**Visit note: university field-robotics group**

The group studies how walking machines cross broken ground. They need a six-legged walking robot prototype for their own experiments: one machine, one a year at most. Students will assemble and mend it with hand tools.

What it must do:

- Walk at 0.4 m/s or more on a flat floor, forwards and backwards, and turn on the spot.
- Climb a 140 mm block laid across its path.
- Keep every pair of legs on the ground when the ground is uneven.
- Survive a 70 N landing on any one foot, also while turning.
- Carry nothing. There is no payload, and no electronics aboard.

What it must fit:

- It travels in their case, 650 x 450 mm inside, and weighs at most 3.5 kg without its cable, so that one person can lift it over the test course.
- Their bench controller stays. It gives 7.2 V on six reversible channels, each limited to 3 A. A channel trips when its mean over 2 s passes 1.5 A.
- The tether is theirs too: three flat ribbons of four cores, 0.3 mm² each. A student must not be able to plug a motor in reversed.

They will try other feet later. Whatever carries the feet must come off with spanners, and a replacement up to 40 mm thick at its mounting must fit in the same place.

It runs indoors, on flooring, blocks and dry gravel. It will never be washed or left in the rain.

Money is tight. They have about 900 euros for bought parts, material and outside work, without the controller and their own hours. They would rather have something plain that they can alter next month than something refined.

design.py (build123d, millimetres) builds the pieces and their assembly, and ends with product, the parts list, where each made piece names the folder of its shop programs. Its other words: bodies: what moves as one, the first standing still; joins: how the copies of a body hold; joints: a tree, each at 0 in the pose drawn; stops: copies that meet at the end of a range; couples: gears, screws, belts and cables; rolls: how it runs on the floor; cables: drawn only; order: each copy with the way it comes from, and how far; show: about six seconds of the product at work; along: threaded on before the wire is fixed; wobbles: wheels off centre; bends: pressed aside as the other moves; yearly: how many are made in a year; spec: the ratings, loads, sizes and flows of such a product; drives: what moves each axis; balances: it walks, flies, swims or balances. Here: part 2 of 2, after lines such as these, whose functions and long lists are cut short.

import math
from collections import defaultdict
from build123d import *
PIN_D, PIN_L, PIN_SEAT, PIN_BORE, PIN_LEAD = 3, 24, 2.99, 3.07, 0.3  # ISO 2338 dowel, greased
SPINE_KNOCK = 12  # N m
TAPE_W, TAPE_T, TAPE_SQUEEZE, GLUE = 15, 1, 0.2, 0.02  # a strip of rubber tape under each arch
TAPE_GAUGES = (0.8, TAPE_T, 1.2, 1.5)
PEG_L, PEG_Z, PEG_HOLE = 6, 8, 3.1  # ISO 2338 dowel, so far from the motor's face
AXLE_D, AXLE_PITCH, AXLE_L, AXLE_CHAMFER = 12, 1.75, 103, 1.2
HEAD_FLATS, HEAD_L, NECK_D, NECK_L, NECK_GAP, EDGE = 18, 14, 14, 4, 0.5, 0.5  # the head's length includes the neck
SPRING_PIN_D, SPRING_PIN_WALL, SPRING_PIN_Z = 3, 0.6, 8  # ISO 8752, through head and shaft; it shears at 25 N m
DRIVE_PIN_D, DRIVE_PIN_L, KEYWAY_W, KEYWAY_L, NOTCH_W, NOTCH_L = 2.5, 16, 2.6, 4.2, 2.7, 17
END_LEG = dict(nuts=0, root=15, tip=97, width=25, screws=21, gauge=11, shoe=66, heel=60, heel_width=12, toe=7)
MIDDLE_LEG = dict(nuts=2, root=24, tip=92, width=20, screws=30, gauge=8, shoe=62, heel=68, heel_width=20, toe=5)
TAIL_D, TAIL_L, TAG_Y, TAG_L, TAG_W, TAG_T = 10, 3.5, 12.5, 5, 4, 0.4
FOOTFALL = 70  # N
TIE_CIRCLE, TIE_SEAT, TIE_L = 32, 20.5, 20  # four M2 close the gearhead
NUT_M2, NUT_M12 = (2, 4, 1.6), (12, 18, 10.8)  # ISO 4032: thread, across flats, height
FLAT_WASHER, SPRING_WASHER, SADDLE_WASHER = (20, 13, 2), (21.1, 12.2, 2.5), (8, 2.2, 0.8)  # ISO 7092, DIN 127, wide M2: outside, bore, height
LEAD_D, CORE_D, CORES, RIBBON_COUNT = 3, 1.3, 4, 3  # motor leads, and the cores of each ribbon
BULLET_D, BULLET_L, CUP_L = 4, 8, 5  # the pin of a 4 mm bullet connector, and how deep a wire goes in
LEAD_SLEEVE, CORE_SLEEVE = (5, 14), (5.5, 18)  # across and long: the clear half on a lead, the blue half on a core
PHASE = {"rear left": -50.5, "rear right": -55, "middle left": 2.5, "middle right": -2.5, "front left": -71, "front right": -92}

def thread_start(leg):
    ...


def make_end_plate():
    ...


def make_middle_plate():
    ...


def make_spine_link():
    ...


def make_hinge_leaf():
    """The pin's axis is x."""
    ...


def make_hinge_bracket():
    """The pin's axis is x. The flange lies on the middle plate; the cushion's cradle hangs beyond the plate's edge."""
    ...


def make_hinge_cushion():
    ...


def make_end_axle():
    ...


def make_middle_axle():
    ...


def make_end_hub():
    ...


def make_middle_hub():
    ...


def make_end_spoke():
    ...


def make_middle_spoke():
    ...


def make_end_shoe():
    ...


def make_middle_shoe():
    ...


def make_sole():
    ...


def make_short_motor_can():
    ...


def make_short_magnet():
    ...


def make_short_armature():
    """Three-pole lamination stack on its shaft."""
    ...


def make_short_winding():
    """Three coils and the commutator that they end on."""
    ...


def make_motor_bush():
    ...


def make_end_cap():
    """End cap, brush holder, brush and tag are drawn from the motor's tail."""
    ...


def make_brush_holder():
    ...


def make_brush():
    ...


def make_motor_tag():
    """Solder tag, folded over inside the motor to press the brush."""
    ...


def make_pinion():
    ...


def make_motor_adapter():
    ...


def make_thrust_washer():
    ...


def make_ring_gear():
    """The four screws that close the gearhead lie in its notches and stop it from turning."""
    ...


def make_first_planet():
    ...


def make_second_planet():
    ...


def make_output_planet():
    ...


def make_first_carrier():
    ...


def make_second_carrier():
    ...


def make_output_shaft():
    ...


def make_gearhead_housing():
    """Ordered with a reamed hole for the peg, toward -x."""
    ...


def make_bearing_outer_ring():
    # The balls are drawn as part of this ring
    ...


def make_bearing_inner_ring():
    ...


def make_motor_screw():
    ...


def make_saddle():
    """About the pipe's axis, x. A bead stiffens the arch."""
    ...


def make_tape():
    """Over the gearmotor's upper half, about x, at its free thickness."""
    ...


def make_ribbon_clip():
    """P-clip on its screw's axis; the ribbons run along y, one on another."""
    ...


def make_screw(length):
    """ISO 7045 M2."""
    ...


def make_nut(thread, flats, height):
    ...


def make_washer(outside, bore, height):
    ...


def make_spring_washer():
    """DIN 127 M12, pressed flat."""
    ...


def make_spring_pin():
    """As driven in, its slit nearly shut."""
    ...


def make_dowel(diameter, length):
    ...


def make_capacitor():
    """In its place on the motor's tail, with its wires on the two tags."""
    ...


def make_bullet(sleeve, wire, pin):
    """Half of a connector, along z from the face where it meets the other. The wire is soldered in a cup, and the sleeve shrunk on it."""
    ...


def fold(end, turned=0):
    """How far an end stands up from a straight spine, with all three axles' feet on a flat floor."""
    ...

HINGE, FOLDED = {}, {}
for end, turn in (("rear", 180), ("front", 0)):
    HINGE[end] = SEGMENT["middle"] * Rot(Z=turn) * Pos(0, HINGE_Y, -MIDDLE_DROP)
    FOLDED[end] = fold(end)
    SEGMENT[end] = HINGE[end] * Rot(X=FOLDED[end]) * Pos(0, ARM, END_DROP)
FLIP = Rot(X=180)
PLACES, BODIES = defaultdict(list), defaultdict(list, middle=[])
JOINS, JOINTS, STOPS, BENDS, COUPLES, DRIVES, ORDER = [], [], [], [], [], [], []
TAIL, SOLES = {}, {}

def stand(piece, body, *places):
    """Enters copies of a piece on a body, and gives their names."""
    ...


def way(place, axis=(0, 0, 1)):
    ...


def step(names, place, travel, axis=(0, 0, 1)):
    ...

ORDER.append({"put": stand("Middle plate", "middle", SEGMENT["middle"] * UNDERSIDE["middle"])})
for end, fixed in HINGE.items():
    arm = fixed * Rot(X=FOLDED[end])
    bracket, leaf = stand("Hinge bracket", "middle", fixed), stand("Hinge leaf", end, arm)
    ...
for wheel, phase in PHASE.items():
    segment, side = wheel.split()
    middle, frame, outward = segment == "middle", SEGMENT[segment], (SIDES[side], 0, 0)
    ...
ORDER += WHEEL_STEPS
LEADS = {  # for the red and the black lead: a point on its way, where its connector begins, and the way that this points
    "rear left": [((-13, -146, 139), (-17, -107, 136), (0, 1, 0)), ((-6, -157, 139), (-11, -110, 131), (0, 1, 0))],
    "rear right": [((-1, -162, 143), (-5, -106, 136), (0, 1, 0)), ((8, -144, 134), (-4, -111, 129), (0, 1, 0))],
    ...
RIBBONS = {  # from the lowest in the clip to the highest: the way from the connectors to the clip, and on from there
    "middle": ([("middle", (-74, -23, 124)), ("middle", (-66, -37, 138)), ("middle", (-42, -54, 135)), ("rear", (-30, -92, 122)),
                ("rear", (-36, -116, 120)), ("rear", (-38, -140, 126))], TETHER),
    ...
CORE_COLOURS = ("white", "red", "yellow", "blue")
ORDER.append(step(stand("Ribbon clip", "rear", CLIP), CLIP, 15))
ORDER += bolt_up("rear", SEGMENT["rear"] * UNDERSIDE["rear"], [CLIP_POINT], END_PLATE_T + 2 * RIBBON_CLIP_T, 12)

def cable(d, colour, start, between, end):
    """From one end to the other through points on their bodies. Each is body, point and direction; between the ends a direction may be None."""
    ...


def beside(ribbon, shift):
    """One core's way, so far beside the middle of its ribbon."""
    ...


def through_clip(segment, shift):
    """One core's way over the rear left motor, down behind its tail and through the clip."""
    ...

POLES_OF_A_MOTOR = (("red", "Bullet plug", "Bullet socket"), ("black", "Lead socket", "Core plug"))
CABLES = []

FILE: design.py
for wheel, leads in LEADS.items():
    segment, side = wheel.split()
    tail, tags = TAIL[wheel]
    capacitor = stand("Capacitor", segment, tail)
    JOINS += [[*capacitor, tag, "solder"] for tag in tags]
    ORDER.append(step(capacitor, tail, 30, (1, 0, 0)))
    for pole, ((colour, on_lead, on_core), (via, mouth, heading)) in enumerate(zip(POLES_OF_A_MOTOR, leads)):
        tag = tail * Pos(TAG_W / 2, (1 - 2 * pole) * TAG_Y, 1.5 - TAG_L)
        bullet = Location(Plane(mouth, z_dir=heading)) * Pos(Z=LEAD_SLEEVE[1])
        ORDER.append(step(stand(on_lead, segment, bullet * FLIP) + stand(on_core, segment, bullet), bullet, 10))
        cups = [(bullet * Pos(Z=z)).position for z in (CUP_L - LEAD_SLEEVE[1], CORE_SLEEVE[1] - CUP_L)]
        CABLES.append(cable(LEAD_D, colour, (segment, tag.position, Vector(way(tag, (1, 0, 0)))), [(segment, via, None)],
                            (segment, cups[0], Vector(heading))))
        number = 2 * (side == "right") + pole
        (aboard, trailing), shift = RIBBONS[segment], CORE_D * ((CORES - 1) / 2 - number)
        *slack, (body, last, _) = beside(trailing, shift)
        CABLES.append(cable(CORE_D, CORE_COLOURS[number], (segment, cups[1], Vector(heading)),
                            [*beside(aboard, shift), *through_clip(segment, shift), *slack], (body, last, Vector(0, -1, 0))))


def stride(angle):
    move = dict.fromkeys(PHASE, angle) | {end: fold(end, angle) - FOLDED[end] for end in HINGE}
    return {"move": move, "seconds": 0.125, "steady": True}


SHOW = [stride(angle) for angle in range(15, 721, 15)]


def copies(piece, shape):
    return [place * shape for place in PLACES[piece]]


if __name__ == "__main__":
    assembly = Compound(children=[
        *copies("Middle plate", make_middle_plate()),  # Middle plate
        *copies("End plate", make_end_plate()),  # End plate
        *copies("Spine link", make_spine_link()),  # Spine link
        *copies("Hinge leaf", make_hinge_leaf()),  # Hinge leaf
        *copies("Hinge bracket", make_hinge_bracket()),  # Hinge bracket
        *copies("Hinge cushion", make_hinge_cushion()),  # Hinge cushion
        *copies("Hinge pin", make_dowel(PIN_D, PIN_L)),  # Hinge pin
        *copies("End axle", make_end_axle()),  # End axle
        *copies("Middle axle", make_middle_axle()),  # Middle axle
        *copies("End hub", make_end_hub()),  # End hub
        *copies("Middle hub", make_middle_hub()),  # Middle hub
        *copies("End spoke", make_end_spoke()),  # End spoke
        *copies("Middle spoke", make_middle_spoke()),  # Middle spoke
        *copies("End shoe", make_end_shoe()),  # End shoe
        *copies("Middle shoe", make_middle_shoe()),  # Middle shoe
        *copies("Sole", make_sole()),  # Sole
        *copies("Saddle", make_saddle()),  # Saddle
        *copies("Zinc saddle", make_saddle()),  # Zinc saddle
        *copies("Rubber tape", make_tape()),  # Rubber tape
        *copies("Short motor can", make_short_motor_can()),  # Short motor can
        *copies("Short magnet", make_short_magnet()),  # Short magnet
        *copies("Short armature", make_short_armature()),  # Short armature
        *copies("Short winding", make_short_winding()),  # Short winding
        *copies("Motor bush", make_motor_bush()),  # Motor bush
        *copies("End cap", make_end_cap()),  # End cap
        *copies("Brush holder", make_brush_holder()),  # Brush holder
        *copies("Brush", make_brush()),  # Brush
        *copies("Motor tag", make_motor_tag()),  # Motor tag
        *copies("Pinion", make_pinion()),  # Pinion
        *copies("Motor adapter", make_motor_adapter()),  # Motor adapter
        *copies("Motor screw", make_motor_screw()),  # Motor screw
        *copies("Thrust washer", make_thrust_washer()),  # Thrust washer
        *copies("Ring gear", make_ring_gear()),  # Ring gear
        *copies("First planet", make_first_planet()),  # First planet
        *copies("Second planet", make_second_planet()),  # Second planet
        *copies("Output planet", make_output_planet()),  # Output planet
        *copies("First carrier", make_first_carrier()),  # First carrier
        *copies("Second carrier", make_second_carrier()),  # Second carrier
        *copies("Output shaft", make_output_shaft()),  # Output shaft
        *copies("Gearhead housing", make_gearhead_housing()),  # Gearhead housing
        *copies("Gearhead screw", make_screw(TIE_L)),  # Gearhead screw
        *copies("Bearing outer ring", make_bearing_outer_ring()),  # Bearing outer ring
        *copies("Bearing inner ring", make_bearing_inner_ring()),  # Bearing inner ring
        *copies("Gearhead peg", make_dowel(PIN_D, PEG_L)),  # Gearhead peg
        *copies("Spring pin", make_spring_pin()),  # Spring pin
        *copies("Drive pin", make_dowel(DRIVE_PIN_D, DRIVE_PIN_L)),  # Drive pin
        *copies("Nut M12", make_nut(*NUT_M12)),  # Nut M12
        *copies("Spring washer", make_spring_washer()),  # Spring washer
        *copies("Flat washer", make_washer(*FLAT_WASHER)),  # Flat washer
        *copies("Saddle washer", make_washer(*SADDLE_WASHER)),  # Saddle washer
        *copies("Screw M2x12", make_screw(12)),  # Screw M2x12
        *copies("Screw M2x16", make_screw(16)),  # Screw M2x16
        *copies("Screw M2x20", make_screw(20)),  # Screw M2x20
        *copies("Screw M2x30", make_screw(30)),  # Screw M2x30
        *copies("Nut M2", make_nut(*NUT_M2)),  # Nut M2
        *copies("Capacitor", make_capacitor()),  # Capacitor
        *copies("Bullet plug", make_bullet(LEAD_SLEEVE, LEAD_D, pin=True)),  # Bullet plug
        *copies("Bullet socket", make_bullet(CORE_SLEEVE, CORE_D, pin=False)),  # Bullet socket
        *copies("Lead socket", make_bullet(LEAD_SLEEVE, LEAD_D, pin=False)),  # Lead socket
        *copies("Core plug", make_bullet(CORE_SLEEVE, CORE_D, pin=True)),  # Core plug
        *copies("Ribbon clip", make_ribbon_clip()),  # Ribbon clip
    ])


def made(name, material, finish, **words):
    return {name: {"folder": name.lower().replace(" ", "_"), "material": material, "finish": finish, **words}}


def axle_threads(leg):
    return [{"male": True, "d": AXLE_D, "pitch": AXLE_PITCH, "from": [0, 0, thread_start(leg)], "to": [0, 0, AXLE_L]}]


BULLET = "bullet connector 4 mm, 10 A, solder cups and heat-shrink sleeves"
GEARMOTOR = "planetary gearmotor 37 mm 216:1, 8 mm shaft, brushed DC 7.2 V 3 A"
GEARMOTOR_PARTS = {  # material, finish, grams
    "Short motor can": ("steel", "chrome", 31), "Short magnet": ("ferrite", "dark grey plastic", 8.7),
    "Short armature": ("steel", "steel", 23), "Short winding": ("copper", "copper", 11),
    "Motor bush": ("sintered bronze", "bronze", 0.6), "End cap": ("steel", "chrome", 6.5), "Brush holder": ("PA6", "white plastic", 1.2),
    "Brush": ("carbon", "black plastic", 0.2), "Motor tag": ("phosphor bronze", "brass", 0.3), "Pinion": ("steel", "blackened steel", 0.4),
    "Motor adapter": ("aluminium", "aluminium", 7), "Motor screw": ("steel", "blackened steel", 0.5), "Thrust washer": ("steel", "steel", 1.5),
    "Ring gear": ("steel", "blackened steel", 17), "First planet": ("acetal (POM)", "white plastic", 0.3),
    "Second planet": ("steel", "steel", 1.5), "Output planet": ("steel", "steel", 2.3),
    "First carrier": ("steel", "steel", 3.7), "Second carrier": ("steel", "steel", 4), "Output shaft": ("steel", "steel", 15),
    "Gearhead housing": ("aluminium", "#c9d0d4 paint", 35), "Gearhead screw": ("steel", "blackened steel", 0.6),
    "Bearing outer ring": ("steel", "steel", 2), "Bearing inner ring": ("steel", "steel", 1)}

product = {
    "name": "Six-legged walking robot prototype",
    "yearly": 1,  # a university's test machine
    "pieces": {
        **made("Middle plate", "aluminium 6061-T6", "aluminium"),
        **made("End plate", "aluminium 6061-T6", "aluminium"),
        **made("Spine link", "aluminium 6061-T6", "aluminium"),
        **made("Hinge leaf", "aluminium 6061-T6", "aluminium"),
        **made("Hinge bracket", "aluminium 6061-T6", "aluminium"),
        **made("Hinge cushion", "rubber", "black rubber"),
        **made("End axle", "free-cutting steel 11SMnPb30", "zinc steel", threads=axle_threads(END_LEG)),
        **made("Middle axle", "free-cutting steel 11SMnPb30", "zinc steel", threads=axle_threads(MIDDLE_LEG)),
        **made("End hub", "aluminium 5052-H32", "aluminium"),
        **made("Middle hub", "aluminium 5052-H32", "aluminium"),
        **made("End spoke", "plywood", "maple"),
        **made("Middle spoke", "plywood", "plywood"),
        **made("End shoe", "pine", "pine"),
        **made("Middle shoe", "pine", "pine"),
        **made("Sole", "foam", "#3a3c40 foam"),
        "Saddle": {"bought": "two-hole pipe saddle clamp 38 mm, stainless", "material": "stainless steel 304", "finish": "chrome", "grams": 15},
        "Zinc saddle": {"bought": "two-hole pipe saddle clamp 38 mm, zinc plated", "material": "steel", "finish": "zinc steel", "grams": 15},
        "Rubber tape": {"bought": f"self-adhesive rubber tape {TAPE_W} x {TAPE_T}, fitted from thicknesses {', '.join(map(str, TAPE_GAUGES))}",
                        "material": "rubber", "finish": "light grey rubber", "grams": 1},
        **{name: {"bought": GEARMOTOR, "material": material, "finish": finish, "grams": grams}
           for name, (material, finish, grams) in GEARMOTOR_PARTS.items()},
        "Hinge pin": {"bought": f"ISO2338 {PIN_D}x{PIN_L}"},
        "Gearhead peg": {"bought": f"ISO2338 {PIN_D}x{PEG_L}"},
        "Spring pin": {"bought": f"slotted spring pin ISO 8752 {SPRING_PIN_D} x {HEAD_FLATS}", "material": "spring steel",
                       "finish": "blackened steel", "grams": 0.6},
        "Drive pin": {"bought": f"ISO2338 {DRIVE_PIN_D}x{DRIVE_PIN_L}"},
        "Nut M12": {"bought": "ISO4032 M12", "finish": "zinc steel"},
        "Spring washer": {"bought": "spring washer DIN 127 M12", "material": "spring steel", "finish": "zinc steel", "grams": 4},
        "Flat washer": {"bought": "small washer ISO 7092 M12", "material": "steel", "finish": "zinc steel", "grams": 2.8},
        "Saddle washer": {"bought": "wide washer M2, 2.2 x 8 x 0.8", "material": "steel", "finish": "zinc steel", "grams": 0.3},
        **{f"Screw M2x{length}": {"bought": f"ISO7045 M2x{length}", "finish": "zinc steel"} for length in (12, 16, 20)},
        "Screw M2x30": {"bought": "pan head screw JIS B 1111 M2x30", "material": "steel", "finish": "zinc steel", "grams": 0.7,
                        "threads": [{"male": True, "d": 2, "pitch": 0.4, "from": [0, 0, 0], "to": [0, 0, -30]}]},
        "Nut M2": {"bought": "ISO4032 M2", "finish": "zinc steel"},
        "Capacitor": {"bought": "ceramic disc capacitor 100 nF 50 V", "material": "ceramic", "finish": "#c98a3c plastic", "grams": 0.2},
        **{name: {"bought": BULLET, "material": "brass", "finish": "#d8d2b8 plastic", "grams": 0.5} for name in ("Bullet plug", "Lead socket")},
        **{name: {"bought": BULLET, "material": "brass", "finish": "#1c48b0 plastic", "grams": 0.7} for name in ("Bullet socket", "Core plug")},
        "Ribbon clip": {"bought": "nylon P-clip for flat cable, 5 mm wide", "material": "PA6", "finish": "white plastic", "grams": 0.2},
    },
    "bodies": BODIES,
    "joins": JOINS,
    "joints": JOINTS,
    "stops": STOPS,
    "bends": BENDS,
    "couples": COUPLES,
    "drives": DRIVES,
    "rolls": {"along": [0, 1, 0], "wheels": [[wheel, *soles] for wheel, soles in SOLES.items()], "driven_by": "middle left", "wobbles": True},
    "balances": True,  # it walks, lifting its feet
    # Supply: one rail, 7.2 V and 18 A, from the bench controller, which is left out: main fuse, a latching stop switch in the
    # positive line, and one H-bridge for each motor. A bridge limits to 3 A, and trips until reset once its mean over 2 s passes
    # 1.5 A, so a stall warms the winding by 9 K at most. The tether is wired into the controller and runs unbroken to the twelve
    # bullet connectors, which are the robot's only plugs: one ribbon for each axle, white and red to its left motor, yellow and
    # blue to its right. Each core (0.3 mm2) goes by its connector and a lead (1.25 mm2) to one motor tag. The robot carries no
    # board, brake, encoder, sensor or fan. Of the tether's 2 m only the end at the robot is drawn
    "cables": CABLES,
    "order": ORDER,
    "show": SHOW,
    "spec": {"grams": 2700, "volts": 7.2,
             "loads": [{"joint": end, "newton_metres": SPINE_KNOCK} for end in HINGE] + [{"joint": wheel, "newton_metres": 2} for wheel in PHASE]
             + [{"on": SOLES["middle right"][1], "newtons": FOOTFALL, "way": [0, 0, 1]}]},
}
